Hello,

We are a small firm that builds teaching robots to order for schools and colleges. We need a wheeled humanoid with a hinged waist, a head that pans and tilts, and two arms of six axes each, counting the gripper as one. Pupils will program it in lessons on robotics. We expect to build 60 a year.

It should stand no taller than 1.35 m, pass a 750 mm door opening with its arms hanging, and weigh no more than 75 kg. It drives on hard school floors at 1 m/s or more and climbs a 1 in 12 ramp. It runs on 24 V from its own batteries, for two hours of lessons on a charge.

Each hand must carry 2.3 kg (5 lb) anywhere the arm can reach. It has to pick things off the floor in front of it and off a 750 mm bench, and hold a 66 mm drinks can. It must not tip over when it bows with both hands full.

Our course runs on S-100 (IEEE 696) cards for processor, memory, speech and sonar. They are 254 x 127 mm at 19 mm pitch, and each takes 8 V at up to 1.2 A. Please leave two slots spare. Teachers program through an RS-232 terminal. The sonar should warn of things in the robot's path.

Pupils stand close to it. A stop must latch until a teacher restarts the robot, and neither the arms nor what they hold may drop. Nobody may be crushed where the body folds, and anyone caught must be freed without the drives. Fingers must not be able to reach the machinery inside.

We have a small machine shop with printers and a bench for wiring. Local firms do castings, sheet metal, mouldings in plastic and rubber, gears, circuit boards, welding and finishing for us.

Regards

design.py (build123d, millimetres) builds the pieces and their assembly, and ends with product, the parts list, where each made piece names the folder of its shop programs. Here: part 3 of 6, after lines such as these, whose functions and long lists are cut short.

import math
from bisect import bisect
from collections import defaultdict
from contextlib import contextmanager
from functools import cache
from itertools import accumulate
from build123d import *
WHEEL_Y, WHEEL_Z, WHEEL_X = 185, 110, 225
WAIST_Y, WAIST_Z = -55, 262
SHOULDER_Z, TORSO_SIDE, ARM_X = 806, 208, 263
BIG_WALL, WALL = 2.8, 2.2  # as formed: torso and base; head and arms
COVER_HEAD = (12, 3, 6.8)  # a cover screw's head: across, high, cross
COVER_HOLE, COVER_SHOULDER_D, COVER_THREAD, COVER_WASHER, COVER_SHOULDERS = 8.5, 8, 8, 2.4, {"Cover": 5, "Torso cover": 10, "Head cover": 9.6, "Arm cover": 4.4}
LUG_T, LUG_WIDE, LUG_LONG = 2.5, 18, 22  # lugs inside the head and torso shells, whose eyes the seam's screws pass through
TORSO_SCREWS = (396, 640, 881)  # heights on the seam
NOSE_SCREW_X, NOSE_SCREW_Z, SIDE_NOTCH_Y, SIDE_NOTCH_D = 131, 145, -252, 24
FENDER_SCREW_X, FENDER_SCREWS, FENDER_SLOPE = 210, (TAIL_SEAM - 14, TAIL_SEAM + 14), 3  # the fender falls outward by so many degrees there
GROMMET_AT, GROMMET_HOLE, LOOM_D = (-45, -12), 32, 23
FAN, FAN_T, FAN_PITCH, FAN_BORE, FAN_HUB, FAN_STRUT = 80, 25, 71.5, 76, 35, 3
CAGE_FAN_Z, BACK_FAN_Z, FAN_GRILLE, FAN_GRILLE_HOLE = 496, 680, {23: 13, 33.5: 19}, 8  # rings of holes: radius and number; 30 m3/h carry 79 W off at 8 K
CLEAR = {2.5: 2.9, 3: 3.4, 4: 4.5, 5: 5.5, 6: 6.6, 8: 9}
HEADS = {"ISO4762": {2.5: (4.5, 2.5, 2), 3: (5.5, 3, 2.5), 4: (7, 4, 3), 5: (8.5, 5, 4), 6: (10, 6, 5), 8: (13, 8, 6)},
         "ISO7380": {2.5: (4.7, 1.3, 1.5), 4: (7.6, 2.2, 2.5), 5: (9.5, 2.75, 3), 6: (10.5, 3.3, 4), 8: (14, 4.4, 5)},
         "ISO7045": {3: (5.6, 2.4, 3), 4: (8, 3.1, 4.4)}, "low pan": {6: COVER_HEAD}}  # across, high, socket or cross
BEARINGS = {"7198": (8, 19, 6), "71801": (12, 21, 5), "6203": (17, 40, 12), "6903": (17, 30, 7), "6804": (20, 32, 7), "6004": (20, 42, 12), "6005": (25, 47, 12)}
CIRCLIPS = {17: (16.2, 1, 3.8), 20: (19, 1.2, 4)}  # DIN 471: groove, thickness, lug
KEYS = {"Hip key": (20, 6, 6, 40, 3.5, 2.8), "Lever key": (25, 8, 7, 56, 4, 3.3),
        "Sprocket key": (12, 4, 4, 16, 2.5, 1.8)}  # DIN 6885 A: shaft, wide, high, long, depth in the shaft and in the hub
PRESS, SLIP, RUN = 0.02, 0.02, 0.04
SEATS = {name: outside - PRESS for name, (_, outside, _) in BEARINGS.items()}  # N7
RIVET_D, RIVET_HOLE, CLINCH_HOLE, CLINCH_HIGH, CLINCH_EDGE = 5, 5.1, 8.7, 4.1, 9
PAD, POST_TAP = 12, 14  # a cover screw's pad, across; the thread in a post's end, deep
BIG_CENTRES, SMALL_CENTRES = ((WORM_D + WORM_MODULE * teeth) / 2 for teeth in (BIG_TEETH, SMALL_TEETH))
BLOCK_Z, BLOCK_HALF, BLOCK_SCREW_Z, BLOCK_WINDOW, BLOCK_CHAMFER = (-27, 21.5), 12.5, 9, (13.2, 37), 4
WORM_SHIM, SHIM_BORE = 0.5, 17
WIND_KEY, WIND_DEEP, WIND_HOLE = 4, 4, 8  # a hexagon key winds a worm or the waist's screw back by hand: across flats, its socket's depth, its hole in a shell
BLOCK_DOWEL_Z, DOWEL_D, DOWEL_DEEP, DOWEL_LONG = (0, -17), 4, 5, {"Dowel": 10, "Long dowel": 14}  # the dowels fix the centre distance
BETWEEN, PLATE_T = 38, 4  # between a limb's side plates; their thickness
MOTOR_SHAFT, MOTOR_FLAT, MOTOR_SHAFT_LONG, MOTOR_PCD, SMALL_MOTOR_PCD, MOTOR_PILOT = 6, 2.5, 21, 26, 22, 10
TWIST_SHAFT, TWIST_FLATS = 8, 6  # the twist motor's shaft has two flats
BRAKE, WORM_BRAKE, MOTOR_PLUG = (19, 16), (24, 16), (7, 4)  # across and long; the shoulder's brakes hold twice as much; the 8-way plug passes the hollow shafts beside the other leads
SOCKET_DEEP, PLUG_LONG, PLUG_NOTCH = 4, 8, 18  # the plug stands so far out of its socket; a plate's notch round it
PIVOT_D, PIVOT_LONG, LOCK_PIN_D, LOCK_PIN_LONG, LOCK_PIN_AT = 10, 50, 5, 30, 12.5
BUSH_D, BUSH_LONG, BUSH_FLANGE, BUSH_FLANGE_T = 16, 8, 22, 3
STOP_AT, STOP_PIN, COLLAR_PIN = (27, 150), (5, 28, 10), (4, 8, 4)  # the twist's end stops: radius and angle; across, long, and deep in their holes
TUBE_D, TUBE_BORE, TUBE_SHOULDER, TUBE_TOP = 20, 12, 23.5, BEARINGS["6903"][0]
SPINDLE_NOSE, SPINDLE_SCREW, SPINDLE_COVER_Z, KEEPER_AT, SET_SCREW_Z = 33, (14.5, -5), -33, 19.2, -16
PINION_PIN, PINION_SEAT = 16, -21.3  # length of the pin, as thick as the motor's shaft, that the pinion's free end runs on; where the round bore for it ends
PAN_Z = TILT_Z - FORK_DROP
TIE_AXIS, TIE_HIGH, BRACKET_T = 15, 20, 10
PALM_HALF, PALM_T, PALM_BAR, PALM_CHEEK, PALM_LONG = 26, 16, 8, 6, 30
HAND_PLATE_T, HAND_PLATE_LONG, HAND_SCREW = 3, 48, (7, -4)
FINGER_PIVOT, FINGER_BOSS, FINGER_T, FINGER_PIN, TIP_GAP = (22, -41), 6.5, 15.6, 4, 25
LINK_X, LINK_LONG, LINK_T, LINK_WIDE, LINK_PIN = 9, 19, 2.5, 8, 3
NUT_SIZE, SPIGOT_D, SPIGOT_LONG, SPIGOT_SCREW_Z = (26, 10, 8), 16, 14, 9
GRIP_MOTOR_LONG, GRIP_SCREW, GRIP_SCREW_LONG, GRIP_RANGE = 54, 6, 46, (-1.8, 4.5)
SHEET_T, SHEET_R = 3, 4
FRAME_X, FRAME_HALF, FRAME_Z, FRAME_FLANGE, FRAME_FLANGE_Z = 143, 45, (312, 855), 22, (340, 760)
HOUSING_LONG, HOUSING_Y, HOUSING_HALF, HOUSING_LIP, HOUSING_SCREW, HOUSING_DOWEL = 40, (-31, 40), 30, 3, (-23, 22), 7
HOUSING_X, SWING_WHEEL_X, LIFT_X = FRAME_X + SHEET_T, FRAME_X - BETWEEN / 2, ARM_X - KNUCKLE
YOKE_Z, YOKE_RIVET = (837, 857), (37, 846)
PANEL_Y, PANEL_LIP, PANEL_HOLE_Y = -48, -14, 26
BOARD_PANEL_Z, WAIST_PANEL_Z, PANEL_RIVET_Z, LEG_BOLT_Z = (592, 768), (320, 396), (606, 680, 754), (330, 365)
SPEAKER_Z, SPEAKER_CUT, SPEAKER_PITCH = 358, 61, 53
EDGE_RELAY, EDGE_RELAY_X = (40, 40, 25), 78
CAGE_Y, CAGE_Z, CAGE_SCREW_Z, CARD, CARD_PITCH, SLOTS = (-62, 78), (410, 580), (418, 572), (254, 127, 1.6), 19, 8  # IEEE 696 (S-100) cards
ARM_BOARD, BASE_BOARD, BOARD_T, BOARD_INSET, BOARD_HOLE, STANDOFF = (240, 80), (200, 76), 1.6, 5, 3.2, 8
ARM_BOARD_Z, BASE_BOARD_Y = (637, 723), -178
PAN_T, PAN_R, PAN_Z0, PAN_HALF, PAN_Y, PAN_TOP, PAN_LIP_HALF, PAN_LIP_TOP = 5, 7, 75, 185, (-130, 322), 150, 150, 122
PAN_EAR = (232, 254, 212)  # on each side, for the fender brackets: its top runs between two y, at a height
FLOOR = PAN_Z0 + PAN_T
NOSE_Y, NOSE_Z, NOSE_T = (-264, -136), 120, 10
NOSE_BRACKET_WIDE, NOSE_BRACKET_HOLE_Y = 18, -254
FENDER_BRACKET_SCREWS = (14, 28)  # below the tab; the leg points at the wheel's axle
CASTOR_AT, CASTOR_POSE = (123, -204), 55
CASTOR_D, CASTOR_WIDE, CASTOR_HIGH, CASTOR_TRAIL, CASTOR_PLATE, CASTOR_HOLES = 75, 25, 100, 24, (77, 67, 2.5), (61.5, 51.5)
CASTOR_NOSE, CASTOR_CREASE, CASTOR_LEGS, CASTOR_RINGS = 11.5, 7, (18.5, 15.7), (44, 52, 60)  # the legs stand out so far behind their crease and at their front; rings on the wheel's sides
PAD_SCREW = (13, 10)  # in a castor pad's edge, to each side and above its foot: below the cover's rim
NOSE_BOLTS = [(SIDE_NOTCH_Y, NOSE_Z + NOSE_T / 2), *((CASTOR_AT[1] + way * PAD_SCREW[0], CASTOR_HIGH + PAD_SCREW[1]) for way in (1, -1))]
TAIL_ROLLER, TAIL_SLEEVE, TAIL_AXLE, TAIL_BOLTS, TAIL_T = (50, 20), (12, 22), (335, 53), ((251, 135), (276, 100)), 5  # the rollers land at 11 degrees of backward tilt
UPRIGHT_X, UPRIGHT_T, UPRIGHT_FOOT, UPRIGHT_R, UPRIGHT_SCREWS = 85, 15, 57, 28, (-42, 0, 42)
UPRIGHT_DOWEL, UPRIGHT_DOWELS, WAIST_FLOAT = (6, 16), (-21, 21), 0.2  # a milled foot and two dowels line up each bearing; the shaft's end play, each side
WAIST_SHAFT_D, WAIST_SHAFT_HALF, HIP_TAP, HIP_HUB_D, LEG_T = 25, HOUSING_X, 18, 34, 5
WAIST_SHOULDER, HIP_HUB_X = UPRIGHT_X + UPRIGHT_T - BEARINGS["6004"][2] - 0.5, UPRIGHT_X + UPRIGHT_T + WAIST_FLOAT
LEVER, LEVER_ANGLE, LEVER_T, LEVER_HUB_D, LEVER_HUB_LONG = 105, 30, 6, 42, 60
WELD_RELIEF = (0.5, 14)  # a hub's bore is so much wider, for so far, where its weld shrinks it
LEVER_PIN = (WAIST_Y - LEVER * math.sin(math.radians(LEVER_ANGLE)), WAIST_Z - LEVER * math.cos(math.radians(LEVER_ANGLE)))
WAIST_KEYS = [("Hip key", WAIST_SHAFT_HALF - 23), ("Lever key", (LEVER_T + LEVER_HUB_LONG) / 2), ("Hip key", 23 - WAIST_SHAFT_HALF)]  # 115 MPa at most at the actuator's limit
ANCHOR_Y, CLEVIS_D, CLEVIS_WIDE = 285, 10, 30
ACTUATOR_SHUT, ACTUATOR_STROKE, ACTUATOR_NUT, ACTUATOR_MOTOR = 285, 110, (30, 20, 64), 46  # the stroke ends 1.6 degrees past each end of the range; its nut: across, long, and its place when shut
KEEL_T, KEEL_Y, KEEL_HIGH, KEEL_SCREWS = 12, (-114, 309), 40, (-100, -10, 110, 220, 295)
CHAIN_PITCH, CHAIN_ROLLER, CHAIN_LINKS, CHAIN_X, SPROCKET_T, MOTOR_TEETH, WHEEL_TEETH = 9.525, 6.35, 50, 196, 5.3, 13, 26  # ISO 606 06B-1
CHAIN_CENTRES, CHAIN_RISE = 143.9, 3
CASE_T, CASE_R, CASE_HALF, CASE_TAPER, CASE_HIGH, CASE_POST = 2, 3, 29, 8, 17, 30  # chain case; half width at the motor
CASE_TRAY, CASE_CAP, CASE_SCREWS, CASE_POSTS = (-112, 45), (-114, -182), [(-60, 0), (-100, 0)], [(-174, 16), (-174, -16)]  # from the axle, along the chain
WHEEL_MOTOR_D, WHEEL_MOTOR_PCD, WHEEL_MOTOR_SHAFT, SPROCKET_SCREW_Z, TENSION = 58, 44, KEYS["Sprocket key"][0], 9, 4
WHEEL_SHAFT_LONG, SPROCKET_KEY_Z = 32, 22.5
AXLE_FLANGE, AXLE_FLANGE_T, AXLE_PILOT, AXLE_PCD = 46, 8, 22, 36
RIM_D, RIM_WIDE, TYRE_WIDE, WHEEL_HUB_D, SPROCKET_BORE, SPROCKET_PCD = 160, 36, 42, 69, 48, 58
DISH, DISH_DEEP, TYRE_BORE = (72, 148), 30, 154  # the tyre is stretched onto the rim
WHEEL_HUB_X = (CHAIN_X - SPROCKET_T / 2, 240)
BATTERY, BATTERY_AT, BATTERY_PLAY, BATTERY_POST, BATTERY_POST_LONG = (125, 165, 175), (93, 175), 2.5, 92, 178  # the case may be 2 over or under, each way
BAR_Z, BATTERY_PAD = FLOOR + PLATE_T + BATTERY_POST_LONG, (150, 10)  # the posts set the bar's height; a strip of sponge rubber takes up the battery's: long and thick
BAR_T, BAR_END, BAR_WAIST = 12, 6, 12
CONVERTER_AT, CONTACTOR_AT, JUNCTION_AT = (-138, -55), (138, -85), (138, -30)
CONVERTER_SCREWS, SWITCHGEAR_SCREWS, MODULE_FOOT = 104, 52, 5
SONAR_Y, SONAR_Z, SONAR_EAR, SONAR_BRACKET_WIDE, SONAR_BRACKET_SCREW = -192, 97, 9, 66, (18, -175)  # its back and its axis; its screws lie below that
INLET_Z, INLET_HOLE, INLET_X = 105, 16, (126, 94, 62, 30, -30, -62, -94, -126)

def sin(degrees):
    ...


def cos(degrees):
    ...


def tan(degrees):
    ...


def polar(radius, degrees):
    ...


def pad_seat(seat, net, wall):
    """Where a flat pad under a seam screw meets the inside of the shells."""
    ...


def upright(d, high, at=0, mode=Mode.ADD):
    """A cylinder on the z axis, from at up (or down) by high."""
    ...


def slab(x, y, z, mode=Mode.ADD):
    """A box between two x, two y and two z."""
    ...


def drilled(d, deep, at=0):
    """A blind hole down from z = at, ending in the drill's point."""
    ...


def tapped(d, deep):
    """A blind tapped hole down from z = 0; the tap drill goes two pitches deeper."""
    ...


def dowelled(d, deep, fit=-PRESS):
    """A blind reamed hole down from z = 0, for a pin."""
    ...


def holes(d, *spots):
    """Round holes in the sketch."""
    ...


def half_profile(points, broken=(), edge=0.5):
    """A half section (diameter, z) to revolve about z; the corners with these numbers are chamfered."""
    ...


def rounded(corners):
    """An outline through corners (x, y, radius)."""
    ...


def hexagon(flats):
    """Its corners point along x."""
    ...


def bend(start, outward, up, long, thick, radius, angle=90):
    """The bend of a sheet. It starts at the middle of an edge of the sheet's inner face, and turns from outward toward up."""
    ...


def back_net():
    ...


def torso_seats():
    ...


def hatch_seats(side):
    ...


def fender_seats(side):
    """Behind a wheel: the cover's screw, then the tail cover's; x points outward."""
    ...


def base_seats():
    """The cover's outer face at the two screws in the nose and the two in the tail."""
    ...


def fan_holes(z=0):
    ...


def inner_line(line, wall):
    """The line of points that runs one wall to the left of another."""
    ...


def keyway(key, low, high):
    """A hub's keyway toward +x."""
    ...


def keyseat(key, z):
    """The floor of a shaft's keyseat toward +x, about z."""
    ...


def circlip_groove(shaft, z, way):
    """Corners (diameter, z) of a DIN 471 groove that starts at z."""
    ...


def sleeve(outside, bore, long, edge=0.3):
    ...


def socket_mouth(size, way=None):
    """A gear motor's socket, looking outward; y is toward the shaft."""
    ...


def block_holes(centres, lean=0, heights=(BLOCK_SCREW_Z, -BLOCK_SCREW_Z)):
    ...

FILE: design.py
# ================================================================ torso frame
def make_side_frame():
    """The left one; its holes are symmetric, so that turned round it is the right one."""
    outside, rise = FRAME_X + SHEET_T, FRAME_FLANGE_Z[1] - FRAME_FLANGE_Z[0]
    both = lambda y, heights: [(side * y, z) for side in (1, -1) for z in heights]
    with BuildPart() as frame:
        with BuildSketch(Plane.YZ.offset(FRAME_X)):
            with Locations((0, sum(FRAME_Z) / 2)):
                RectangleRounded(2 * FRAME_HALF, FRAME_Z[1] - FRAME_Z[0], 6)
            holes(BEARINGS["6005"][1] - 4, (0, SHOULDER_Z))
            holes(CLEAR[5], *both(BIG_CENTRES, (SHOULDER_Z + BLOCK_SCREW_Z, SHOULDER_Z - BLOCK_SCREW_Z)), *both(HOUSING_SCREW[0], (SHOULDER_Z + HOUSING_SCREW[1], SHOULDER_Z - HOUSING_SCREW[1])),
                  *both(PANEL_HOLE_Y, CAGE_SCREW_Z))
            holes(CLEAR[DOWEL_D], *both(BIG_CENTRES, [SHOULDER_Z + z for z in BLOCK_DOWEL_Z]))
            holes(RIVET_HOLE, *both(YOKE_RIVET[0], YOKE_RIVET[1:]), *both(PANEL_HOLE_Y, PANEL_RIVET_Z))
            holes(FAN_BORE - 2, (0, CAGE_FAN_Z))
            holes(4, *fan_holes(CAGE_FAN_Z))
            holes(CLEAR[6], *both(PANEL_HOLE_Y, LEG_BOLT_Z), *[(0, z) for z in TORSO_SCREWS[:2]])
        extrude(amount=SHEET_T)
        for side in (1, -1):
            add(bend((outside, side * FRAME_HALF, sum(FRAME_FLANGE_Z) / 2), (0, side, 0), (1, 0, 0), rise, SHEET_T, SHEET_R))
            slab((outside + SHEET_R, FRAME_X + FRAME_FLANGE), (side * (FRAME_HALF + SHEET_R), side * (FRAME_HALF + SHEET_R + SHEET_T)), FRAME_FLANGE_Z)
    return frame.part


def cross_member(web, y, lip, heights, hole, spots):
    """A web across the torso with its face at y, and ends folded back to lip against the side frames."""
    half = FRAME_X - SHEET_T - SHEET_R
    with BuildPart() as member:
        extrude(Plane.XZ.offset(-y) * web, amount=SHEET_T, dir=(0, 1, 0))
        for side in (1, -1):
            add(bend((side * half, y + SHEET_T, sum(heights) / 2), (side, 0, 0), (0, 1, 0), heights[1] - heights[0], SHEET_T, SHEET_R))
            slab((side * (FRAME_X - SHEET_T), side * FRAME_X), (y + SHEET_T + SHEET_R, lip), heights)
        with Locations(Plane.YZ), Locations(*spots):
            Hole(hole / 2)
    return member.part


def panel_web(heights):
    with Locations((0, sum(heights) / 2)):
        Rectangle(2 * (FRAME_X - SHEET_T - SHEET_R), heights[1] - heights[0])


@cache
def torso_pads():
    return [pad_seat(seat, back_net(), BIG_WALL).offset(-2 * LUG_T) for seat in torso_seats()]


def make_shoulder_yoke():
    half, tie, neck = FRAME_X - SHEET_T - SHEET_R, torso_pads()[4].offset(-TIE_AXIS).origin, PAN_Z - SPINDLE_SCREW[1]
    side = [(half, YOKE_Z[0], 0), (half, YOKE_Z[1], 0), (tie.X + 6, tie.Z + 5.5, 4), (tie.X - 40, neck + 7, 20)]
    with BuildSketch() as web:
        add(rounded(side + [(-x, z, r) for x, z, r in side[::-1]]))
        holes(CLEAR[4], *[(way * x, z) for way in (1, -1) for x, z in ((tie.X, tie.Z), (SPINDLE_SCREW[0], neck))])
    return cross_member(web.sketch, BETWEEN / 2, FRAME_HALF + 1, YOKE_Z, RIVET_HOLE, [YOKE_RIVET])


def board_holes(size):
    return [(x * (size[0] / 2 - BOARD_INSET), y * (size[1] / 2 - BOARD_INSET)) for x in (-1, 0, 1) for y in (-1, 1)]


def make_board_panel():
    with BuildSketch() as web:
        panel_web(BOARD_PANEL_Z)
        holes(3, *[(x, z + y) for z in ARM_BOARD_Z for x, y in board_holes(ARM_BOARD)])
    return cross_member(web.sketch, PANEL_Y, PANEL_LIP, BOARD_PANEL_Z, RIVET_HOLE, [(-PANEL_HOLE_Y, z) for z in PANEL_RIVET_Z])


def make_waist_panel():
    with BuildSketch() as web:
        panel_web(WAIST_PANEL_Z)
        holes(SPEAKER_CUT, (0, SPEAKER_Z))
        holes(4, *[(EDGE_RELAY_X + way * SWITCHGEAR_SCREWS / 2, SPEAKER_Z) for way in (1, -1)])
        with Locations((0, SPEAKER_Z)), GridLocations(SPEAKER_PITCH, SPEAKER_PITCH, 2, 2):
            Circle(3 / 2, mode=Mode.SUBTRACT)
    return cross_member(web.sketch, PANEL_Y, PANEL_LIP, WAIST_PANEL_Z, CLEAR[6], [(-PANEL_HOLE_Y, z) for z in LEG_BOLT_Z])


def post_length(pad):
    return round(pad.origin.X - HOUSING_X - 0.05, 1)


def tapped_post(long):
    with BuildPart() as post:
        upright(PAD, long)
        with Locations(Plane.XY.offset(long), Plane.YX):
            tapped(6, POST_TAP)
    return post.part


def make_cover_post():
    return tapped_post(post_length(torso_pads()[0]))


def make_upper_cover_post():
    return tapped_post(post_length(torso_pads()[2]))


def make_shoulder_housing():
    """z runs outward from the side frame, x toward the back."""
    seat, lip = SEATS["6005"], HOUSING_LONG - HOUSING_LIP
    with BuildPart() as housing:
        with BuildSketch():
            add(rounded([(HOUSING_Y[0], -HOUSING_HALF, 8), (HOUSING_Y[1], -HOUSING_HALF, 20), (HOUSING_Y[1], HOUSING_HALF, 20), (HOUSING_Y[0], HOUSING_HALF, 8)]))
            holes(CLEAR[5], *block_holes(BIG_CENTRES))
        extrude(amount=HOUSING_LONG)
        revolve(half_profile([(0, 0), (seat + 0.6, 0), (seat, 0.3), (seat, lip), (seat - 6, lip), (seat - 6, HOUSING_LONG), (0, HOUSING_LONG)]), Axis.Z, mode=Mode.SUBTRACT)
        with Locations(*[Plane((HOUSING_SCREW[0], side * HOUSING_SCREW[1], 0), z_dir=(0, 0, -1)) for side in (1, -1)]):
            tapped(5, 11)
        with Locations(*[Plane((BIG_CENTRES, y, 0), z_dir=(0, 0, -1)) for y in (*BLOCK_DOWEL_Z, -BLOCK_DOWEL_Z[1])]):  # for either shoulder
            dowelled(DOWEL_D, HOUSING_DOWEL, SLIP)
    return housing.part


def make_shoulder_spacer():
    _, outside, wide = BEARINGS["6005"]
    return sleeve(outside - 0.2, outside - 6, HOUSING_LONG - HOUSING_LIP - 2 * wide - 0.1)


# ================================================================ waist and chassis
def make_hip_leg():
    top, half = LEG_BOLT_Z[1] + 11, PANEL_HOLE_Y + 11
    with BuildPart() as leg:
        with BuildSketch():
            add(rounded([(WAIST_Y - 33, WAIST_Z - 21, 19), (WAIST_Y + 12, WAIST_Z - 21, 19), (half, LEG_BOLT_Z[0] - 12, 15), (half, top, 8), (-half, top, 8), (-half, LEG_BOLT_Z[0] + 4, 20)]))
            holes(CLEAR[8], (WAIST_Y, WAIST_Z))
            holes(CLEAR[6], *[(side * PANEL_HOLE_Y, z) for side in (1, -1) for z in LEG_BOLT_Z])
        extrude(amount=LEG_T)
    return leg.part


def make_hip_hub():
    long = HOUSING_X - HIP_HUB_X
    relief, fit_end = TUBE_D + WELD_RELIEF[0], long - WELD_RELIEF[1]
    with BuildPart() as hub:
        revolve(half_profile([(TUBE_D, 0), (27, 0), (27, 1), (HIP_HUB_D, 1), (HIP_HUB_D, long), (relief, long), (relief, fit_end), (TUBE_D, fit_end)], (0, 3)), Axis.Z)
        keyway("Hip key", 0, long)
    return hub.part

def make_waist_shaft():
    half = [(WAIST_SHAFT_D - SLIP, WAIST_SHOULDER), (TUBE_D, WAIST_SHOULDER), (TUBE_D, WAIST_SHAFT_HALF), (0, WAIST_SHAFT_HALF)]
    with BuildPart() as shaft:
        revolve(half_profile([(d, -z) for d, z in half[::-1]] + half, (1, 3, 4, 6)), Axis.Z)
        for key, z in WAIST_KEYS:
            extrude(keyseat(key, z), amount=6, mode=Mode.SUBTRACT)
        with Locations(Plane.XY.offset(WAIST_SHAFT_HALF), Plane.YX.offset(WAIST_SHAFT_HALF)):
            tapped(8, HIP_TAP)
    return shaft.part


def make_lever_hub():
    with BuildPart() as hub:
        add(sleeve(LEVER_HUB_D, WAIST_SHAFT_D, LEVER_HUB_LONG, 0.5))
        upright(WAIST_SHAFT_D + WELD_RELIEF[0], WELD_RELIEF[1], mode=Mode.SUBTRACT)
        keyway("Lever key", 0, LEVER_HUB_LONG)
        with Locations(Plane.YZ * Pos(0, LEVER_HUB_LONG - 12)):
            upright(5, 30, mode=Mode.SUBTRACT)
    return hub.part


def make_waist_lever():
    boss, eye = LEVER_HUB_D / 2 + 6, 12
    lean = 90 - math.degrees(math.asin((boss - eye) / LEVER))
    with BuildPart() as lever:
        with BuildSketch():
            with BuildLine():
                big, small = CenterArc((0, 0), boss, lean, 360 - 2 * lean), CenterArc((LEVER, 0), eye, -lean, 2 * lean)
                Line(big @ 1, small @ 0)
                Line(small @ 1, big @ 0)
            make_face()
            holes(WAIST_SHAFT_D + 0.5, (0, 0))
            holes(CLEVIS_D + 0.1, (LEVER, 0))
        extrude(amount=LEVER_T)
    return lever.part


def upright_dowel_seats():
    return [Plane((x, FLOOR - WAIST_Z, UPRIGHT_T / 2), z_dir=(0, -1, 0)) for x in UPRIGHT_DOWELS]


def upright_holes(spots):
    """In the pan's floor."""
    return [(side * (UPRIGHT_X + UPRIGHT_T / 2), WAIST_Y + y) for side in (1, -1) for y in spots]


def make_waist_upright():
    """The waist's axis is z, outward; the foot is toward -y."""
    foot, seat, wide = FLOOR - WAIST_Z, SEATS["6004"], BEARINGS["6004"][2]
    with BuildPart() as post:
        with BuildSketch():
            with BuildLine():
                crown = CenterArc((0, 0), UPRIGHT_R, 10, 160)
                Polyline(crown @ 1, (-UPRIGHT_FOOT, foot + 20), (-UPRIGHT_FOOT, foot), (UPRIGHT_FOOT, foot), (UPRIGHT_FOOT, foot + 20), crown @ 0)
            make_face()
            holes(seat - 6, (0, 0))
            holes(50, (0, foot + 65))  # the harness passes here
        extrude(amount=UPRIGHT_T)
        revolve(half_profile([(0, UPRIGHT_T - wide), (seat, UPRIGHT_T - wide), (seat, UPRIGHT_T - 0.3), (seat + 0.6, UPRIGHT_T), (0, UPRIGHT_T)]), Axis.Z, mode=Mode.SUBTRACT)
        with Locations(*[Plane((x, foot, UPRIGHT_T / 2), z_dir=(0, -1, 0)) for x in UPRIGHT_SCREWS]):
            tapped(8, 18)
        with Locations(*upright_dowel_seats()):
            drilled(UPRIGHT_DOWEL[0] - PRESS, UPRIGHT_DOWEL[1] - PAN_T + 1)
    return post.part


def make_keel():
    """Carries the actuator's thrust forward to the uprights. Drawn in y and z."""
    top = LEVER_PIN[1] + 13
    with BuildPart() as keel:
        with BuildSketch():
            add(rounded([(KEEL_Y[0], FLOOR, 0), (KEEL_Y[1], FLOOR, 0), (KEEL_Y[1], FLOOR + KEEL_HIGH, 20), (ANCHOR_Y + 12, top, 11), (ANCHOR_Y - 13, top, 11), (ANCHOR_Y - 13, top - 46, 8),
                         (100, FLOOR + KEEL_HIGH, 50), (KEEL_Y[0], FLOOR + KEEL_HIGH, 10)]))
            holes(CLEVIS_D + 0.1, (ANCHOR_Y, LEVER_PIN[1]))
        extrude(amount=KEEL_T)
        with Locations(*[Plane((y, FLOOR, KEEL_T / 2), z_dir=(0, -1, 0)) for y in KEEL_SCREWS]):
            tapped(6, 14)
    return keel.part


def make_chassis_pan():
    corner = PAN_T + PAN_R
    front, rear, wall = PAN_Y[0] + corner, PAN_Y[1] - corner, FLOOR + PAN_R
    ear = [(rear - 20, PAN_EAR[2] - (rear - 20 - PAN_EAR[1]), 20), (*PAN_EAR[1:], 10), (PAN_EAR[0], PAN_EAR[2], 10), (PAN_EAR[0] - 15, PAN_TOP, 10)]
    with BuildPart() as pan:
        with BuildSketch(Plane.XY.offset(PAN_Z0)):
            with Locations((0, (front + rear) / 2)):
                Rectangle(2 * (PAN_HALF - corner), rear - front)
            holes(CLEAR[8], *upright_holes(UPRIGHT_SCREWS))
            holes(UPRIGHT_DOWEL[0] + SLIP, *upright_holes(UPRIGHT_DOWELS))
            holes(CLEAR[6], *[(0, y) for y in KEEL_SCREWS], *[(side * BATTERY_AT[0], BATTERY_AT[1] + end * BATTERY_POST) for side in (1, -1) for end in (1, -1)])
            holes(4, *[(CONVERTER_AT[0], CONVERTER_AT[1] + end * CONVERTER_SCREWS / 2) for end in (1, -1)], *[(x + end * SWITCHGEAR_SCREWS / 2, y) for x, y in (CONTACTOR_AT, JUNCTION_AT) for end in (1, -1)])
        extrude(amount=PAN_T)
        with BuildSketch(Plane.YZ.offset(PAN_HALF - PAN_T), Plane.YZ.offset(-PAN_HALF)):  # the sides reach forward to carry the nose
            add(rounded([(front, wall, 0), (rear - 20, wall, 0), *ear, (front, PAN_TOP, 30), (NOSE_Y[0] + 3, NOSE_Z + 14, 6), (NOSE_Y[0] + 3, NOSE_Z - 3, 6),
                         (NOSE_BOLTS[2][0] - 16, NOSE_Z - 3, 6), (NOSE_BOLTS[2][0] - 7, wall + 14, 6), (front, wall + 14, 6)]))
            holes(CLEAR[6], *NOSE_BOLTS, *TAIL_BOLTS)
            holes(4, *fender_bracket_holes())
            with Locations((WHEEL_Y, WHEEL_Z)):
                Circle(AXLE_PILOT / 2 + 0.15, mode=Mode.SUBTRACT)
                with PolarLocations(AXLE_PCD / 2, 3, 90):
                    Circle(CLEAR[6] / 2, mode=Mode.SUBTRACT)
            with Locations(Location((WHEEL_Y, WHEEL_Z), -CHAIN_RISE)):
                holes(4, *CASE_SCREWS)
                holes(3, *CASE_POSTS)
            with Locations((WHEEL_Y, WHEEL_Z)), Locations(polar(CHAIN_CENTRES, 180 - CHAIN_RISE)):  # slots tension the chain
                SlotCenterToCenter(TENSION, WHEEL_MOTOR_SHAFT + 3, mode=Mode.SUBTRACT)
                with PolarLocations(WHEEL_MOTOR_PCD / 2, 3, 0, 270, rotate=False):
                    SlotCenterToCenter(TENSION, CLEAR[5], mode=Mode.SUBTRACT)
        extrude(amount=PAN_T)
        for side in (1, -1):
            add(bend((side * (PAN_HALF - corner), (front + rear - 20) / 2, FLOOR), (side, 0, 0), (0, 0, 1), rear - 20 - front, PAN_T, PAN_R))
        for way, y, face, top in ((-1, front, PAN_Y[0], PAN_LIP_TOP), (1, rear, PAN_Y[1], NOSE_SCREW_Z + CLINCH_EDGE)):
            add(bend((0, y, FLOOR), (0, way, 0), (0, 0, 1), 2 * PAN_LIP_HALF, PAN_T, PAN_R))
            slab((-PAN_LIP_HALF, PAN_LIP_HALF), (face - way * PAN_T, face), (wall, top))
        for y, d, x, z in ((PAN_Y[1], CLINCH_HOLE, NOSE_SCREW_X, NOSE_SCREW_Z), *((PAN_Y[1], INLET_HOLE + 0.2, x, INLET_Z) for x in INLET_X if x > 0)):
            with Locations(Plane.XZ.offset(-y)), Locations((x, z), (-x, z)):
                Cylinder(d / 2, 3 * PAN_T, mode=Mode.SUBTRACT)
    return pan.part


def make_nose_plate():
    half = PAN_HALF - PAN_T
    with BuildPart() as plate:
        with BuildSketch(Plane.XY.offset(NOSE_Z)):
            with Locations((0, sum(NOSE_Y) / 2)):
                RectangleRounded(2 * half, NOSE_Y[1] - NOSE_Y[0], 4)
            with Locations(CASTOR_AT, (-CASTOR_AT[0], CASTOR_AT[1])), GridLocations(*CASTOR_HOLES, 2, 2):
                Circle(CLEAR[6] / 2, mode=Mode.SUBTRACT)
            holes(5, (NOSE_SCREW_X, NOSE_BRACKET_HOLE_Y), (-NOSE_SCREW_X, NOSE_BRACKET_HOLE_Y))
            holes(3, *[(x, BASE_BOARD_Y + y) for x, y in board_holes(BASE_BOARD)])
            holes(4, *sonar_bracket_holes())
        extrude(amount=NOSE_T)
        with Locations(*[Plane((side * half, *NOSE_BOLTS[0]), z_dir=(side, 0, 0)) for side in (1, -1)]):
            tapped(6, 14)
    return plate.part


def make_castor_pad():
    """Reaches out along +x to the pan's side, and is screwed to it below the cover's rim."""
    edge, inner, half = PAN_HALF - PAN_T - CASTOR_AT[0], -CASTOR_PLATE[0] / 2 - 3, CASTOR_PLATE[1] / 2 + 3
    with BuildPart() as pad:
        with BuildSketch():
            add(rounded([(inner, -half, 8), (edge, -half, 14), (edge, half, 14), (inner, half, 8)]))
            with GridLocations(*CASTOR_HOLES, 2, 2):
                Circle(CLEAR[6] / 2, mode=Mode.SUBTRACT)
            holes(36, (0, 0))
        extrude(amount=NOSE_Z - CASTOR_HIGH)
        with Locations(Plane.YZ.offset(edge)), Locations(PAD_SCREW, (-PAD_SCREW[0], PAD_SCREW[1])):
            tapped(6, 14)
    return pad.part


def sonar_bracket_holes():
    return [(side * SONAR_BRACKET_SCREW[0], SONAR_BRACKET_SCREW[1]) for side in (1, -1)]


def make_sonar_bracket():
    """Hangs the sonar under the nose, far enough forward for its beam to pass the rim and the castors."""
    across, root, under = (-SONAR_BRACKET_WIDE / 2, SONAR_BRACKET_WIDE / 2), SONAR_Y + SHEET_T + SHEET_R, NOSE_Z - SHEET_T
    with BuildPart() as bracket:
        slab(across, (root, SONAR_BRACKET_SCREW[1] + 8), (under, NOSE_Z))
        with Locations(*sonar_bracket_holes()):
            upright(CLEAR[4], SHEET_T, under, Mode.SUBTRACT)
        add(bend((0, root, under), (0, -1, 0), (0, 0, -1), SONAR_BRACKET_WIDE, SHEET_T, SHEET_R))
        slab(across, (SONAR_Y, SONAR_Y + SHEET_T), (SONAR_Z - SONAR_EAR - 7, under - SHEET_R))
        with Locations(Plane.XZ.offset(-SONAR_Y) * Pos(0, SONAR_Z - SONAR_EAR)), GridLocations(SWITCHGEAR_SCREWS, 0, 2, 1):
            upright(4, -SHEET_T, mode=Mode.SUBTRACT)
    return bracket.part


def make_tail_arm():
    """Holds an anti-tip roller behind a drive wheel. Drawn in y and z."""
    (top_y, top_z), (knee_y, knee_z), (y, z) = *TAIL_BOLTS, TAIL_AXLE
    with BuildPart() as arm_:
        with BuildSketch():
            add(rounded([(top_y - 10, top_z + 11, 8), (top_y - 10, knee_z, 20), (y, z - 17, 11), (y + 18, z, 11), (knee_y - 12, top_z + 11, 10)]))
            holes(CLEAR[6], *TAIL_BOLTS)
            holes(CLEAR[8], TAIL_AXLE)
        extrude(amount=TAIL_T)
    return arm_.part


def nose_pads():
    return [seat.offset(-BIG_WALL - 0.4) for seat in base_seats()[:2]]


def make_nose_bracket():
    """Its upright leans back with the cover's nose."""
    seat = nose_pads()[0].offset(-CLINCH_HIGH - SHEET_T)
    lean, top = math.degrees(math.asin(seat.z_dir.Z)), NOSE_Z + NOSE_T + SHEET_T
    y = seat.origin.Y + (SHEET_R + (top + SHEET_R - seat.origin.Z) * sin(lean)) / cos(lean)
    flange = Plane(Vector(0, y, top + SHEET_R) + seat.z_dir * SHEET_R, (1, 0, 0), seat.z_dir)
    screw = flange.to_local_coords(seat.origin).Y
    with BuildPart() as bracket:
        slab((-NOSE_BRACKET_WIDE / 2, NOSE_BRACKET_WIDE / 2), (y, NOSE_BRACKET_HOLE_Y + 9), (top - SHEET_T, top))
        with Locations((0, NOSE_BRACKET_HOLE_Y, top)):
            Hole(CLEAR[5] / 2)
        add(bend((0, y, top), (0, -1, 0), (0, 0, 1), NOSE_BRACKET_WIDE, SHEET_T, SHEET_R, 90 + lean))
        with BuildSketch(flange):
            Rectangle(NOSE_BRACKET_WIDE, screw + CLINCH_EDGE, align=(Align.CENTER, Align.MIN))
            holes(CLINCH_HOLE, (0, screw))
        extrude(amount=SHEET_T)
    return bracket.part


def fender_tabs(side):
    """The top of each fender bracket's tab, under its clinch nut."""
    return [seat.offset(-BIG_WALL - 0.25 - CLINCH_HIGH) for seat in fender_seats(side)]


def fender_bracket_holes():
    """In y and z, on the pan's side."""
    return [tuple((tab.location * Rot(0, -FENDER_SLOPE, 0) * Pos(0, 0, -down)).position)[1:] for tab in fender_tabs(1) for down in FENDER_BRACKET_SCREWS]


def make_fender_bracket():
    """Its tab lies under z = 0 with a cover screw at the origin, and its leg on the pan's side."""
    across, wall, outside = (-NOSE_BRACKET_WIDE / 2, NOSE_BRACKET_WIDE / 2), PAN_HALF - fender_tabs(1)[0].origin.X, SHEET_T + SHEET_R
    root = (wall + outside * (1 + sin(FENDER_SLOPE))) / cos(FENDER_SLOPE)
    with BuildPart() as bracket:
        slab((root, CLINCH_EDGE), across, (-SHEET_T, 0))
        Hole(CLINCH_HOLE / 2)
        add(bend((root, 0, -SHEET_T), (-1, 0, 0), (0, 0, -1), NOSE_BRACKET_WIDE, SHEET_T, SHEET_R, 90 + FENDER_SLOPE))
        with Locations(Rot(0, -FENDER_SLOPE, 0)):
            slab((wall, wall + SHEET_T), across, (-FENDER_BRACKET_SCREWS[1] - 7, -root * sin(FENDER_SLOPE) - outside * cos(FENDER_SLOPE)))
            with Locations(Plane.YZ), Locations(*[(0, -down) for down in FENDER_BRACKET_SCREWS]):
                Hole(CLEAR[4] / 2)
    return bracket.part


def chain_case(ends, high, *hole_groups):
    """A tapered web, open at the first of its ends, with its other three sides folded up."""
    half = lambda x: CASE_HALF + (x + CHAIN_CENTRES) * tan(CASE_TAPER)
    way = math.copysign(1, ends[1] - ends[0])
    corners = [Vector(x, side * way * half(x)) for x, side in zip((*ends, *ends[::-1]), (-1, -1, 1, 1))]
    with BuildPart() as case:
        with BuildSketch():
            Polygon(*corners, align=None)
            for d, spots in hole_groups:
                holes(d, *spots)
        extrude(amount=CASE_T)
        for a, b in zip(corners, corners[1:]):
            edge, long = Plane((a + b) / 2, (b - a).cross(Vector(0, 0, 1)), (0, 0, 1)), (b - a).length - 2 * CASE_T
            add(bend(edge.offset(CASE_T).origin, edge.x_dir, edge.z_dir, long, CASE_T, CASE_R))
            with Locations(edge):
                slab((CASE_R, CASE_R + CASE_T), (-long / 2, long / 2), (CASE_T + CASE_R, high))
    return case.part


def make_chain_tray():
    """Lies on the pan's side; the wheel closes it."""
    return chain_case(CASE_TRAY, CASE_HIGH, (AXLE_PCD + 16, [(0, 0)]), (CLEAR[4], CASE_SCREWS))


def make_chain_cap():
    """Covers the motor's sprocket, and comes off to tension or change the chain."""
    return chain_case(CASE_CAP, CASE_POST + CASE_T - 0.5, (CLEAR[3], CASE_POSTS))


def make_stub_axle():
    """z is the robot's x."""
    wall, d, end = PAN_HALF - PAN_T, BEARINGS["6203"][0] - 0.01, WHEEL_HUB_X[1] + 0.1
    with BuildPart() as axle:
        revolve(half_profile([(0, wall - AXLE_FLANGE_T), (AXLE_FLANGE, wall - AXLE_FLANGE_T), (AXLE_FLANGE, wall), (AXLE_PILOT, wall), (AXLE_PILOT, WHEEL_HUB_X[0]), (d, WHEEL_HUB_X[0]),
                              *circlip_groove(d, end, 1), (d, end + 4), (0, end + 4)], (1, 4, 10)), Axis.Z)
        with Locations((0, 0, wall)), PolarLocations(AXLE_PCD / 2, 3, 90):
            Hole(6 / 2)
    return axle.part


def wheel_centre_blank():
    (inner, outer), seat, wide = WHEEL_HUB_X, SEATS["6203"], BEARINGS["6203"][2]
    face, rim = CHAIN_X + SPROCKET_T / 2, (WHEEL_X - RIM_WIDE / 2, WHEEL_X + RIM_WIDE / 2)
    with BuildPart() as blank:
        revolve(half_profile([(seat, inner), (SPROCKET_BORE - RUN, inner), (SPROCKET_BORE - RUN, face), (WHEEL_HUB_D, face), (WHEEL_HUB_D, rim[0]), (RIM_D + 8, rim[0]), (RIM_D + 8, rim[0] + 3), (RIM_D, rim[0] + 3),
                              (RIM_D, rim[1]), (seat + 14, rim[1]), (seat + 8, outer), (seat, outer), (seat, outer - wide), (seat - 6, outer - wide), (seat - 6, inner + wide), (seat, inner + wide)], (0, 1, 8, 11)), Axis.Z)
    return blank.part


def make_wheel_centre():
    with BuildPart() as wheel:
        add(wheel_centre_blank())
        with BuildSketch(Plane.XY.offset(WHEEL_X + RIM_WIDE / 2)):  # dished between hub and rim
            Circle(DISH[1] / 2)
            Circle(DISH[0] / 2, mode=Mode.SUBTRACT)
        extrude(amount=-DISH_DEEP, mode=Mode.SUBTRACT)
        with Locations(Plane.XY.offset(CHAIN_X + SPROCKET_T / 2) * Rot(180, 0, 0)), PolarLocations(SPROCKET_PCD / 2, 4):
            tapped(5, 9)
    return wheel.part


def make_battery_frame():
    with BuildPart() as frame:
        with BuildSketch():
            RectangleRounded(BATTERY[0] + 20, 2 * BATTERY_POST + 18, 10)
            RectangleRounded(BATTERY[0] + 2 * BATTERY_PLAY, BATTERY[1] + 2 * BATTERY_PLAY, 4, mode=Mode.SUBTRACT)
            holes(CLEAR[6], (0, BATTERY_POST), (0, -BATTERY_POST))
        extrude(amount=PLATE_T)
    return frame.part


def make_battery_post():
    return tapped_post(BATTERY_POST_LONG)


def hatch_pads(side):
    return [seat.offset(-BIG_WALL - 0.2) for seat in hatch_seats(side)]


def make_battery_bar():
    """Stands on edge on two posts, across a battery, with a pad under each of two of the hatch's screws."""
    y, foot, (front, rear) = BATTERY_AT[1], BAR_Z, hatch_pads(0)
    end = lambda way: [(y + way * (BATTERY_POST + 8), foot, 1), (y + way * (BATTERY_POST + 8), foot + BAR_END, 1), (y + way * (BATTERY_POST - 14), foot + BAR_END, 6)]
    pad = lambda seat: [(*tuple(seat.from_local_coords((0, way * PAD / 2)))[1:], 0) for way in (1, -1)]
    with BuildPart() as bar:
        with BuildSketch(Plane.YZ):
            add(rounded([*end(1), *pad(rear), (y + 25, foot + BAR_WAIST, 10), (y - 25, foot + BAR_WAIST, 10), *pad(front), *end(-1)[::-1]]))
        extrude(amount=BAR_T / 2, both=True)
        with Locations((0, y + BATTERY_POST, foot), (0, y - BATTERY_POST, foot)):
            upright(CLEAR[6], BAR_END, mode=Mode.SUBTRACT)
        with Locations(front, rear):
            tapped(6, 10)
    return bar.part


def bare_board(size):
    with BuildPart() as board:
        with BuildSketch():
            Rectangle(*size)
            holes(BOARD_HOLE, *board_holes(size))
        extrude(amount=BOARD_T)
    return board.part


def make_arm_amplifier():
    return bare_board(ARM_BOARD)


def make_base_amplifier():
    return bare_board(BASE_BOARD)


# ================================================================ bought parts, to their catalogue sizes
SCREWS = {"Keeper screw": ("ISO7045", 4, 6), "Board screw": ("ISO7045", 3, 6), "Hand screw": ("ISO7380", 2.5, 8), "Palm screw": ("ISO7380", 4, 8), "Yoke screw": ("ISO7380", 4, 8),
          "Button screw M4": ("ISO7380", 4, 10), "Button screw M5": ("ISO7380", 5, 12), "Button screw M6": ("ISO7380", 6, 12), "Chassis screw M6": ("ISO7380", 6, 16), "Upright screw": ("ISO7380", 8, 20),
          "Castor bolt": ("ISO7380", 6, 40), "Worm motor screw": ("ISO4762", 3, 55), "Twist motor screw": ("ISO4762", 3, 16), "Small motor screw": ("ISO4762", 2.5, 16), "Housing screw": ("ISO4762", 5, 50),
          "Leg bolt": ("ISO4762", 6, 20), "Hip screw": ("ISO7380", 8, 20), "Set screw M4": ("ISO4026", 4, 4), "Set screw M5": ("ISO4026", 5, 5),
          "Tail axle": ("ISO7380", 8, 40), "Wrist stop screw": ("ISO4762", 4, 16), "Neck stop screw": ("ISO4762", 4, 20), "Post screw": ("ISO7380", 6, 20),
          "Cage fan screw": ("ISO7380", 4, 30), "Back fan screw": ("ISO7380", 4, 35)}
PINS = {"Pivot pin": (PIVOT_D, PIVOT_LONG), "Lock pin": (LOCK_PIN_D, LOCK_PIN_LONG), "Finger pin": (FINGER_PIN, PALM_T + 2 * HAND_PLATE_T), "Link pin": (LINK_PIN, 12)}
HARD_PINS = {"Stop pin": STOP_PIN[:2], "Collar pin": COLLAR_PIN[:2], "Pinion pin": (MOTOR_SHAFT, PINION_PIN), "Twist pinion pin": (TWIST_SHAFT, PINION_PIN), "Upright dowel": UPRIGHT_DOWEL,
             **{name: (DOWEL_D, long) for name, long in DOWEL_LONG.items()}}


def make_screw(standard, d, long):
    tip = 0.12 * d
    shank = [(0, -long), (d - 2 * tip, -long), (d, tip - long), (d, 0)]
    across, high, key = (d, 0, d / 2) if standard == "ISO4026" else HEADS[standard][d]
    socket_heads = {"ISO4026": [], "ISO4762": [(across, 0), (across, 0.9 * high), (0.92 * across, high)], "ISO7380": [(across, 0), (across, 0.15 * high), (0.8 * across, 0.65 * high), (0.45 * across, high)]}
    pan = [(across, 0), (across, 0.45 * high), (0.85 * across, 0.8 * high), (0.6 * across, high)]
    with BuildPart() as screw:
        revolve(half_profile([*shank, *socket_heads.get(standard, pan), (0, high)]), Axis.Z)
        with BuildSketch(Plane.XY.offset(high)):
            if standard not in socket_heads:
                Rectangle(key, key / 5)
                Rectangle(key / 5, key)
            else:
                RegularPolygon(key / 2, 6, major_radius=False)
        extrude(amount=-0.6 * (high or key), mode=Mode.SUBTRACT)
    return screw.part


def make_cover_screw(shoulder):
    """The shoulder seats on the frame at z = 0, so that only the rubber washer presses on the shell."""
    with BuildPart() as screw:
        add(Pos(0, 0, shoulder) * make_screw("low pan", 6, shoulder + COVER_THREAD))
        upright(COVER_SHOULDER_D, shoulder)
    return screw.part


def make_cover_washer(shoulder):
    """Drawn unsqueezed, so it reaches into the shell."""
    with BuildPart() as washer:
        upright(COVER_HEAD[0], -COVER_WASHER, shoulder)
        upright(COVER_SHOULDER_D, shoulder, mode=Mode.SUBTRACT)
    return washer.part


def make_wheel_motor_screw():
    """ISO 4017 M5 x 12: a flat spanner reaches it behind the chain."""
    with BuildPart() as screw:
        with BuildSketch():
            RegularPolygon(4, 6, major_radius=False)
        extrude(amount=3.5)
        upright(5, -12)
    return screw.part


def make_clevis_screw():
    """ISO 7379, M8; the shoulder ends at z = 0."""
    with BuildPart() as screw:
        revolve(half_profile([(0, -13), (8, -13), (8, -2.8), (6.25, -2.8), (6.25, 0), (CLEVIS_D - SLIP, 0), (CLEVIS_D - SLIP, CLEVIS_WIDE), (16, CLEVIS_WIDE), (16, CLEVIS_WIDE + 7), (0, CLEVIS_WIDE + 7)], (1, 8)), Axis.Z)
        with BuildSketch(Plane.XY.offset(CLEVIS_WIDE + 7)):
            RegularPolygon(2.5, 6, major_radius=False)
        extrude(amount=-4.2, mode=Mode.SUBTRACT)
    return screw.part


def make_lock_nut(d=6):
    """ISO 10511."""
    flats, body, collar, high = {4: (7, 3.2, 6.6, 5), 6: (10, 5.2, 9.4, 7), 8: (13, 6.8, 12.2, 9.2)}[d]
    with BuildPart() as nut:
        with BuildSketch():
            RegularPolygon(flats / 2, 6, major_radius=False)
        extrude(amount=body)
        upright(collar, high)
        Hole(d / 2)
    return nut.part


def make_clinch_nut():
    """Self-clinching, M6."""
    with BuildPart() as nut:
        upright(11, CLINCH_HIGH)
        upright(CLINCH_HOLE, -0.9)
        Hole(3)
    return nut.part


def make_pin(d, long):
    with BuildPart() as pin:
        upright(d, long)
        chamfer(pin.edges().filter_by(GeomType.CIRCLE), d / 10)
    return pin.part


def make_battery_pad():
    """Stuck under the bar; drawn unsqueezed, so it reaches into the battery."""
    with BuildPart() as pad:
        Box(BAR_T, *BATTERY_PAD, align=(Align.CENTER, Align.CENTER, Align.MAX))
    return pad.part


def make_rivet():
    grip = 2 * SHEET_T
    with BuildPart() as rivet:
        revolve(half_profile([(0, -grip - 2.5), (7.5, -grip - 2.5), (7.5, -grip), (RIVET_D, -grip), (RIVET_D, 0), (8.8, 0), (7, 2), (3.5, 3), (0, 3)]), Axis.Z)
    return rivet.part


def make_standoff(long=STANDOFF):
    with BuildPart() as standoff:
        with BuildSketch():
            RegularPolygon(2.75, 6, major_radius=False)
        extrude(amount=long)
        upright(3, -6)
        upright(3, -6, long, Mode.SUBTRACT)
    return standoff.part


def make_bearing_ring(name, outer):
    bore, outside, wide = BEARINGS[name]
    middle = bore + 0.32 * (outside - bore)
    with BuildPart() as ring:
        low, high = (middle + 0.5, outside) if outer else (bore, middle)
        revolve(half_profile([(low, 0), (high, 0), (high, wide), (low, wide)], (1, 2) if outer else (0, 3), 0.3), Axis.Z)
    return ring.part


def make_worm_shim():
    with BuildPart() as shim:
        upright(BEARINGS["71801"][1] - 0.1, WORM_SHIM)
        Hole(SHIM_BORE / 2)
    return shim.part


def make_bush():
    with BuildPart() as bush:
        upright(BUSH_FLANGE, BUSH_FLANGE_T)
        upright(BUSH_D + 0.03, BUSH_FLANGE_T - BUSH_LONG)
        Hole((PIVOT_D + RUN) / 2)
    return bush.part


def make_circlip(shaft):
    floor, thick, lug = CIRCLIPS[shaft]
    with BuildPart() as clip:
        with BuildSketch():
            with Locations((0, 0.5)):
                Circle(floor / 2 + 2)
            Rectangle(11, floor, align=(Align.CENTER, Align.MAX))
            Circle(floor / 2 + lug, mode=Mode.INTERSECT)
            Circle(floor / 2, mode=Mode.SUBTRACT)
            Rectangle(3.4, floor, align=(Align.CENTER, Align.MAX), mode=Mode.SUBTRACT)
            holes(1.7, *[polar(floor / 2 + lug / 2, angle) for angle in (-71, -109)])
        extrude(amount=thick)
    return clip.part


def make_key(name):
    _, wide, high, long, _, _ = KEYS[name]
    with BuildPart() as key:
        with BuildSketch():
            SlotOverall(long, wide)
        extrude(amount=high)
    return key.part


def motor_taps(pcd, start):
    return [polar(pcd / 2, start + 90 * k) for k in range(4)]


def make_gear_motor(size, pcd, thread, start, boss, socket=None, shaft=MOTOR_SHAFT, brake=BRAKE):
    """Planetary gearbox, motor and encoder below the face at z = 0. One with a brake has its socket in the encoder's side, toward an angle; one without, in its end."""
    d, gearbox, motor, encoder = size
    with BuildPart() as case:
        upright(d, -gearbox)
        upright(d - 1, -motor, -gearbox)
        upright(d - 4, -encoder, -gearbox - motor)
        if socket is not None:
            upright(brake[0], -brake[1], -gearbox - motor - encoder)
        with Locations(socket_mouth(size, socket)):
            Box(*MOTOR_PLUG, 2 * SOCKET_DEEP, mode=Mode.SUBTRACT)
        upright(boss - RUN, 2)
        upright(max(boss - 5, shaft + 1), 2, 1, Mode.SUBTRACT)
        upright(shaft + 0.1, -12, 2, Mode.SUBTRACT)
        with Locations(*motor_taps(pcd, start)):
            upright(thread, -8, mode=Mode.SUBTRACT)
    return case.part


def make_motor_shaft(d, long, *flats):
    """Its flats lie at these x."""
    with BuildPart() as shaft:
        upright(d - SLIP, long + 9.9, -9.9)
        chamfer(shaft.edges().sort_by(Axis.Z)[-1], 0.4)
        for flat in flats:
            slab((flat, 2 * flat), (-d, d), (5, long), Mode.SUBTRACT)
    return shaft.part


def make_wheel_motor_shaft():
    with BuildPart() as shaft:
        add(make_motor_shaft(WHEEL_MOTOR_SHAFT, WHEEL_SHAFT_LONG))
        extrude(keyseat("Sprocket key", SPROCKET_KEY_Z), amount=5, mode=Mode.SUBTRACT)
    return shaft.part


def make_grip_motor():
    with BuildPart() as case:
        upright(SPIGOT_D - RUN, 22)
        upright(SPIGOT_D - 0.5, GRIP_MOTOR_LONG)
        upright(GRIP_SCREW + 0.1, 8, mode=Mode.SUBTRACT)
        slab((-4, 4), (-2, 2), (GRIP_MOTOR_LONG - 3, GRIP_MOTOR_LONG), Mode.SUBTRACT)
    return case.part


def make_grip_spindle():
    with BuildPart() as spindle:
        upright(GRIP_SCREW, -GRIP_SCREW_LONG - 7.9, 7.9)
    return spindle.part


def make_wheel_motor():
    with BuildPart() as case:
        revolve(half_profile([(0, -158), (38, -158), (38, -146), (54, -146), (54, -128), (56, -128), (56, -44), (WHEEL_MOTOR_D, -44), (WHEEL_MOTOR_D, 0), (0, 0)], (1, 3, 8)), Axis.Z)
        slab((-8, 8), (20, 34), (-124, -108))  # socket for motor, brake and encoder
        upright(WHEEL_MOTOR_SHAFT + 0.1, -10, mode=Mode.SUBTRACT)
        with Locations(*motor_taps(WHEEL_MOTOR_PCD, 0)):
            upright(5, -10, mode=Mode.SUBTRACT)
    return case.part


def pitch_radius(teeth):
    return CHAIN_PITCH / 2 / sin(180 / teeth)


def sprocket_outline(teeth):
    """A roller's seat points along +x."""
    with BuildSketch(mode=Mode.PRIVATE) as outline:
        Circle(pitch_radius(teeth) + 2)
        with PolarLocations(pitch_radius(teeth), teeth):
            Circle(CHAIN_ROLLER / 2 + 0.05, mode=Mode.SUBTRACT)
            Polygon((-1.3, -2.9), (4, -5), (4, 5), (-1.3, 2.9), align=None, mode=Mode.SUBTRACT)
    return outline.sketch


def make_motor_sprocket():
    with BuildPart() as sprocket:
        extrude(sprocket_outline(MOTOR_TEETH), amount=SPROCKET_T / 2, both=True)
        upright(24, 16)
        Hole(WHEEL_MOTOR_SHAFT / 2)
        keyway("Sprocket key", -SPROCKET_T, 16)
        with Locations(Plane.YZ * Pos(0, SPROCKET_SCREW_Z)):
            upright(5, 15, mode=Mode.SUBTRACT)
    return sprocket.part


def make_wheel_sprocket():
    with BuildPart() as sprocket:
        extrude(sprocket_outline(WHEEL_TEETH), amount=SPROCKET_T / 2, both=True)
        Hole(SPROCKET_BORE / 2)
        with PolarLocations(SPROCKET_PCD / 2, 4):
            Hole(CLEAR[5] / 2)
    return sprocket.part


def chain_pins():
    """The pins, with the wheel's sprocket at the origin and the motor's toward -x; one pin lies at each far end."""
    big, small = pitch_radius(WHEEL_TEETH), pitch_radius(MOTOR_TEETH)
    wrap = 90 + math.degrees(math.asin((big - small) / CHAIN_CENTRES))
    leaves, meets = wrap * WHEEL_TEETH / 360, CHAIN_LINKS / 2 - (180 - wrap) * MOTOR_TEETH / 360
    on_wheel = lambda k: Vector(polar(big, k * 360 / WHEEL_TEETH))
    on_motor = lambda k: Vector(polar(small, 180 - (CHAIN_LINKS / 2 - k) * 360 / MOTOR_TEETH)) - Vector(CHAIN_CENTRES, 0)
    half = [on_wheel(k) if k < leaves else on_motor(k) if k > meets else on_wheel(leaves) + (on_motor(meets) - on_wheel(leaves)) * ((k - leaves) / (meets - leaves)) for k in range(CHAIN_LINKS // 2 + 1)]
    return half + [Vector(p.X, -p.Y) for p in half[-2:0:-1]]


def make_chain():
    pins = [(p.X, p.Y) for p in chain_pins()]
    outside, inside = (inner_line(pins[-1:] + pins + pins[:1], wall)[1:-1] for wall in (-4, 4))
    with BuildPart() as chain:
        with BuildSketch(Plane.XY.offset(2.9), Plane.XY.offset(-5.4)):
            Polygon(*outside, align=None)
            Polygon(*inside, align=None, mode=Mode.SUBTRACT)
        extrude(amount=2.5)
        with Locations(*pins):
            Cylinder(CHAIN_ROLLER / 2, 6)
            Cylinder(1.6, 13)
    return chain.part


def make_tyre():
    half, tread = TYRE_WIDE / 2, 2 * WHEEL_Z
    grooves = [(tread - deep, z + side) for z in (-10.5, -3.5, 3.5, 10.5) for deep, side in ((0, -1), (5, -1), (5, 1), (0, 1))]
    with BuildPart() as tyre:
        revolve(half_profile([(TYRE_BORE, 3 - RIM_WIDE / 2), (RIM_D + 9, 3 - RIM_WIDE / 2), (RIM_D + 24, -half), (tread - 14, -half), (tread - 4, 2 - half), (tread, 6 - half), *grooves,
                              (tread, half - 6), (tread - 4, half - 2), (tread - 14, half), (RIM_D + 16, half), (TYRE_BORE, RIM_WIDE / 2 - 1)]), Axis.Z)
    return tyre.part


def make_castor_plate():
    with BuildPart() as plate:
        with BuildSketch():
            RectangleRounded(*CASTOR_PLATE[:2], 6)
            with GridLocations(*CASTOR_HOLES, 2, 2):
                Circle(CLEAR[6] / 2, mode=Mode.SUBTRACT)
        extrude(amount=-CASTOR_PLATE[2])
        revolve(half_profile([(0, -16.6), (10, -16.6), (15, -14.1), (10, -14.1), (10, -6.9), (46, -6.9), (36, -2), (0, -2)]), Axis.Z)  # upper race and king pin
    return plate.part

def make_castor_fork():
    axle, (wide, narrow), sheet = (CASTOR_TRAIL, CASTOR_D / 2 - CASTOR_HIGH), CASTOR_LEGS, CASTOR_PLATE[2]
    plan = lambda inward: Plane.XY.offset(-CASTOR_HIGH) * rounded([(x, side * (y - inward), 0) for side in (-1, 1) for x, y in [(-30, narrow), (CASTOR_CREASE, wide), (50, wide)][::-side]])
    with BuildPart() as fork_:
        with BuildSketch(Plane.XZ):
            with BuildLine():
                nose_ = CenterArc(axle, CASTOR_NOSE, -140, 148)
                Polyline(nose_ @ 1, (28, -11.5), (-28, -11.5), (-28, -18), nose_ @ 0)
            make_face()
        extrude(amount=wide, both=True)
        extrude(plan(0), amount=CASTOR_HIGH, dir=(0, 0, 1), mode=Mode.INTERSECT)
        extrude(plan(sheet), amount=CASTOR_HIGH - 14, dir=(0, 0, 1), mode=Mode.SUBTRACT)
        revolve(half_profile([(0, -11.5), (54, -11.5), (48, -7), (0, -7)]), Axis.Z)  # lower race
        upright(10.2, -20, mode=Mode.SUBTRACT)
        with Locations(Plane.XZ * Pos(*axle)):
            Cylinder(4, 2 * wide + 15)
        with Locations(*[Plane((axle[0], side * wide, axle[1]), z_dir=(0, side, 0)) for side in (1, -1)]):  # washers
            upright(15, 1)
        with BuildSketch(Plane.XZ.offset(wide + 1), Plane.XZ.offset(-wide - 6)), Locations(axle):
            RegularPolygon(6, 6, major_radius=False)
        extrude(amount=5)
    return fork_.part


def make_castor_wheel():
    rings = [(d + out, CASTOR_WIDE / 2 - deep) for d in CASTOR_RINGS[::-1] for out, deep in ((1.2, 0), (0, 0.5), (-1.2, 0))]
    half = [(CASTOR_D, 6), (CASTOR_D - 3, 10.5), (CASTOR_D - 9, CASTOR_WIDE / 2), *rings, (36, CASTOR_WIDE / 2), (34, 10), (22, 10), (18, 15.8), (8.1, 15.8)]
    with BuildPart() as wheel:
        revolve(half_profile([(d, -z) for d, z in half[::-1]] + half), Axis.Z)
    return wheel.part


def clevis(z, slot, way):
    """A slotted eye for a pin along y at z; its stem is toward way."""
    with Locations(Plane.XZ * Pos(0, z)):
        Cylinder(12.5, CLEVIS_WIDE)
    slab((-12.5, 12.5), (-CLEVIS_WIDE / 2, CLEVIS_WIDE / 2), (z, z + way * 30))
    slab((-15, 15), (-slot / 2, slot / 2), (z - way * 15, z + way * 26), Mode.SUBTRACT)
    with Locations(Plane.XZ * Pos(0, z)):
        Cylinder(CLEVIS_D / 2, 50, mode=Mode.SUBTRACT)


def make_waist_actuator():
    """The rear pin is the origin, the rod points along z, the motor lies toward -x with the socket for the hand key behind it."""
    nut, nut_long, shut = ACTUATOR_NUT
    with BuildPart() as housing:
        with BuildSketch(Plane.XY.offset(26)):
            SlotCenterPoint((-ACTUATOR_MOTOR / 2, 0), (0, 0), 52)
        extrude(amount=45)
        upright(38, ACTUATOR_SHUT - 62, 26)
        with Locations((-ACTUATOR_MOTOR, 0)):
            upright(46, 137, 26)
        extrude(Pos(-ACTUATOR_MOTOR, 0, 26) * hexagon(WIND_KEY + RUN), amount=2 * WIND_DEEP, mode=Mode.SUBTRACT)
        clevis(0, KEEL_T + 0.4, 1)
        upright(25.2, ACTUATOR_SHUT, shut, Mode.SUBTRACT)
        upright(nut + 0.2, ACTUATOR_STROKE + nut_long, shut, Mode.SUBTRACT)
    return housing.part


def make_actuator_rod():
    nut, nut_long, shut = ACTUATOR_NUT
    with BuildPart() as rod:
        upright(nut, nut_long, shut - ACTUATOR_SHUT)
        upright(25, shut + 30 - ACTUATOR_SHUT, -30)
        clevis(0, LEVER_T + 0.4, -1)
    return rod.part


def make_battery():
    with BuildPart() as battery:
        with BuildSketch():
            RectangleRounded(*BATTERY[:2], 5)
        extrude(amount=BATTERY[2])
        with Locations(*[(side * (BATTERY[0] / 2 - 14), 14 - BATTERY[1] / 2, BATTERY[2]) for side in (1, -1)]):  # terminals in their wells
            Box(30, 30, 36, mode=Mode.SUBTRACT)
            upright(12, 10, -18)
    return battery.part


def make_module(size, screws, studs=2):
    """A boxed unit on a foot with two screw holes along x."""
    with BuildPart() as module:
        with BuildSketch():
            RectangleRounded(screws + 10, min(size[1], 30), 4)
            holes(CLEAR[4], (screws / 2, 0), (-screws / 2, 0))
        extrude(amount=MODULE_FOOT)
        with BuildSketch():
            RectangleRounded(*size[:2], 3)
        extrude(amount=size[2])
        with Locations((0, 0, size[2])), GridLocations(size[0] / studs, 0, studs, 1):
            Cylinder(3, 12)  # terminals
    return module.part


def make_sonar():
    with BuildPart() as sonar:
        with BuildSketch():
            SlotCenterToCenter(SWITCHGEAR_SCREWS, 12)
            holes(CLEAR[4], (SWITCHGEAR_SCREWS / 2, 0), (-SWITCHGEAR_SCREWS / 2, 0))
        extrude(amount=MODULE_FOOT)
        with Locations((0, -SONAR_EAR)):
            upright(42, 12)
            upright(36, -1, 12, Mode.SUBTRACT)
    return sonar.part


def make_panel_unit(profile):
    with BuildPart() as unit:
        revolve(half_profile(profile), Axis.Z)
    return unit.part


STOP_BUTTON = [(0, -14), (22, -14), (22, 0), (29.5, 0), (29.5, 11), (20, 11), (20, 20), (40, 24), (40, 33), (30, 38), (0, 39)]
STOP_CONTACTS = [(0, -47), (38, -47), (38, -16), (29, -16), (29, -BIG_WALL - 0.1), (22, -BIG_WALL - 0.1), (22, -15), (0, -15)]
MAIN_SWITCH = [(0, -34), (INLET_HOLE, -34), (INLET_HOLE, 0), (22, 0), (22, 3), (7, 5), (6, 20), (0, 21)]
FUSE_HOLDER = [(0, -36), (13, -36), (13, -12), (INLET_HOLE, -12), (INLET_HOLE, 0), (20, 0), (20, 3), (17, 3), (16, 14), (0, 14)]
START_SWITCH = [(0, -28), (13, -28), (13, -12), (INLET_HOLE, -12), (INLET_HOLE, 0), (20, 0), (20, 5), (0, 5)]
RELEASE_BUTTON = [(0, -28), (13, -28), (13, -12), (INLET_HOLE, -12), (INLET_HOLE, 0), (20, 0), (20, 5), (15, 5), (15, 3.5), (0, 4)]
GX16_SOCKET = [(0, -20), (INLET_HOLE, -20), (INLET_HOLE, 0), (19, 0), (19, 2), (INLET_HOLE, 2), (INLET_HOLE, 7), (12.5, 7), (12.5, -4), (0, -4)]


def make_start_switch():
    with BuildPart() as switch:
        add(make_panel_unit(START_SWITCH))
        slab((-1, 1), (-4, 4), (-6, 5), Mode.SUBTRACT)  # for the teacher's key
    return switch.part


def make_panel_nut():
    with BuildPart() as nut:
        with BuildSketch():
            RegularPolygon(9.5, 6, major_radius=False)
            Circle(INLET_HOLE / 2, mode=Mode.SUBTRACT)
        extrude(amount=3)
    return nut.part


def make_grommet():
    lip = GROMMET_HOLE + 6
    return make_panel_unit([(LOOM_D, -5), (lip, -5), (lip, -3), (GROMMET_HOLE, -3), (GROMMET_HOLE, 0), (lip, 0), (lip, 2), (LOOM_D, 2)])
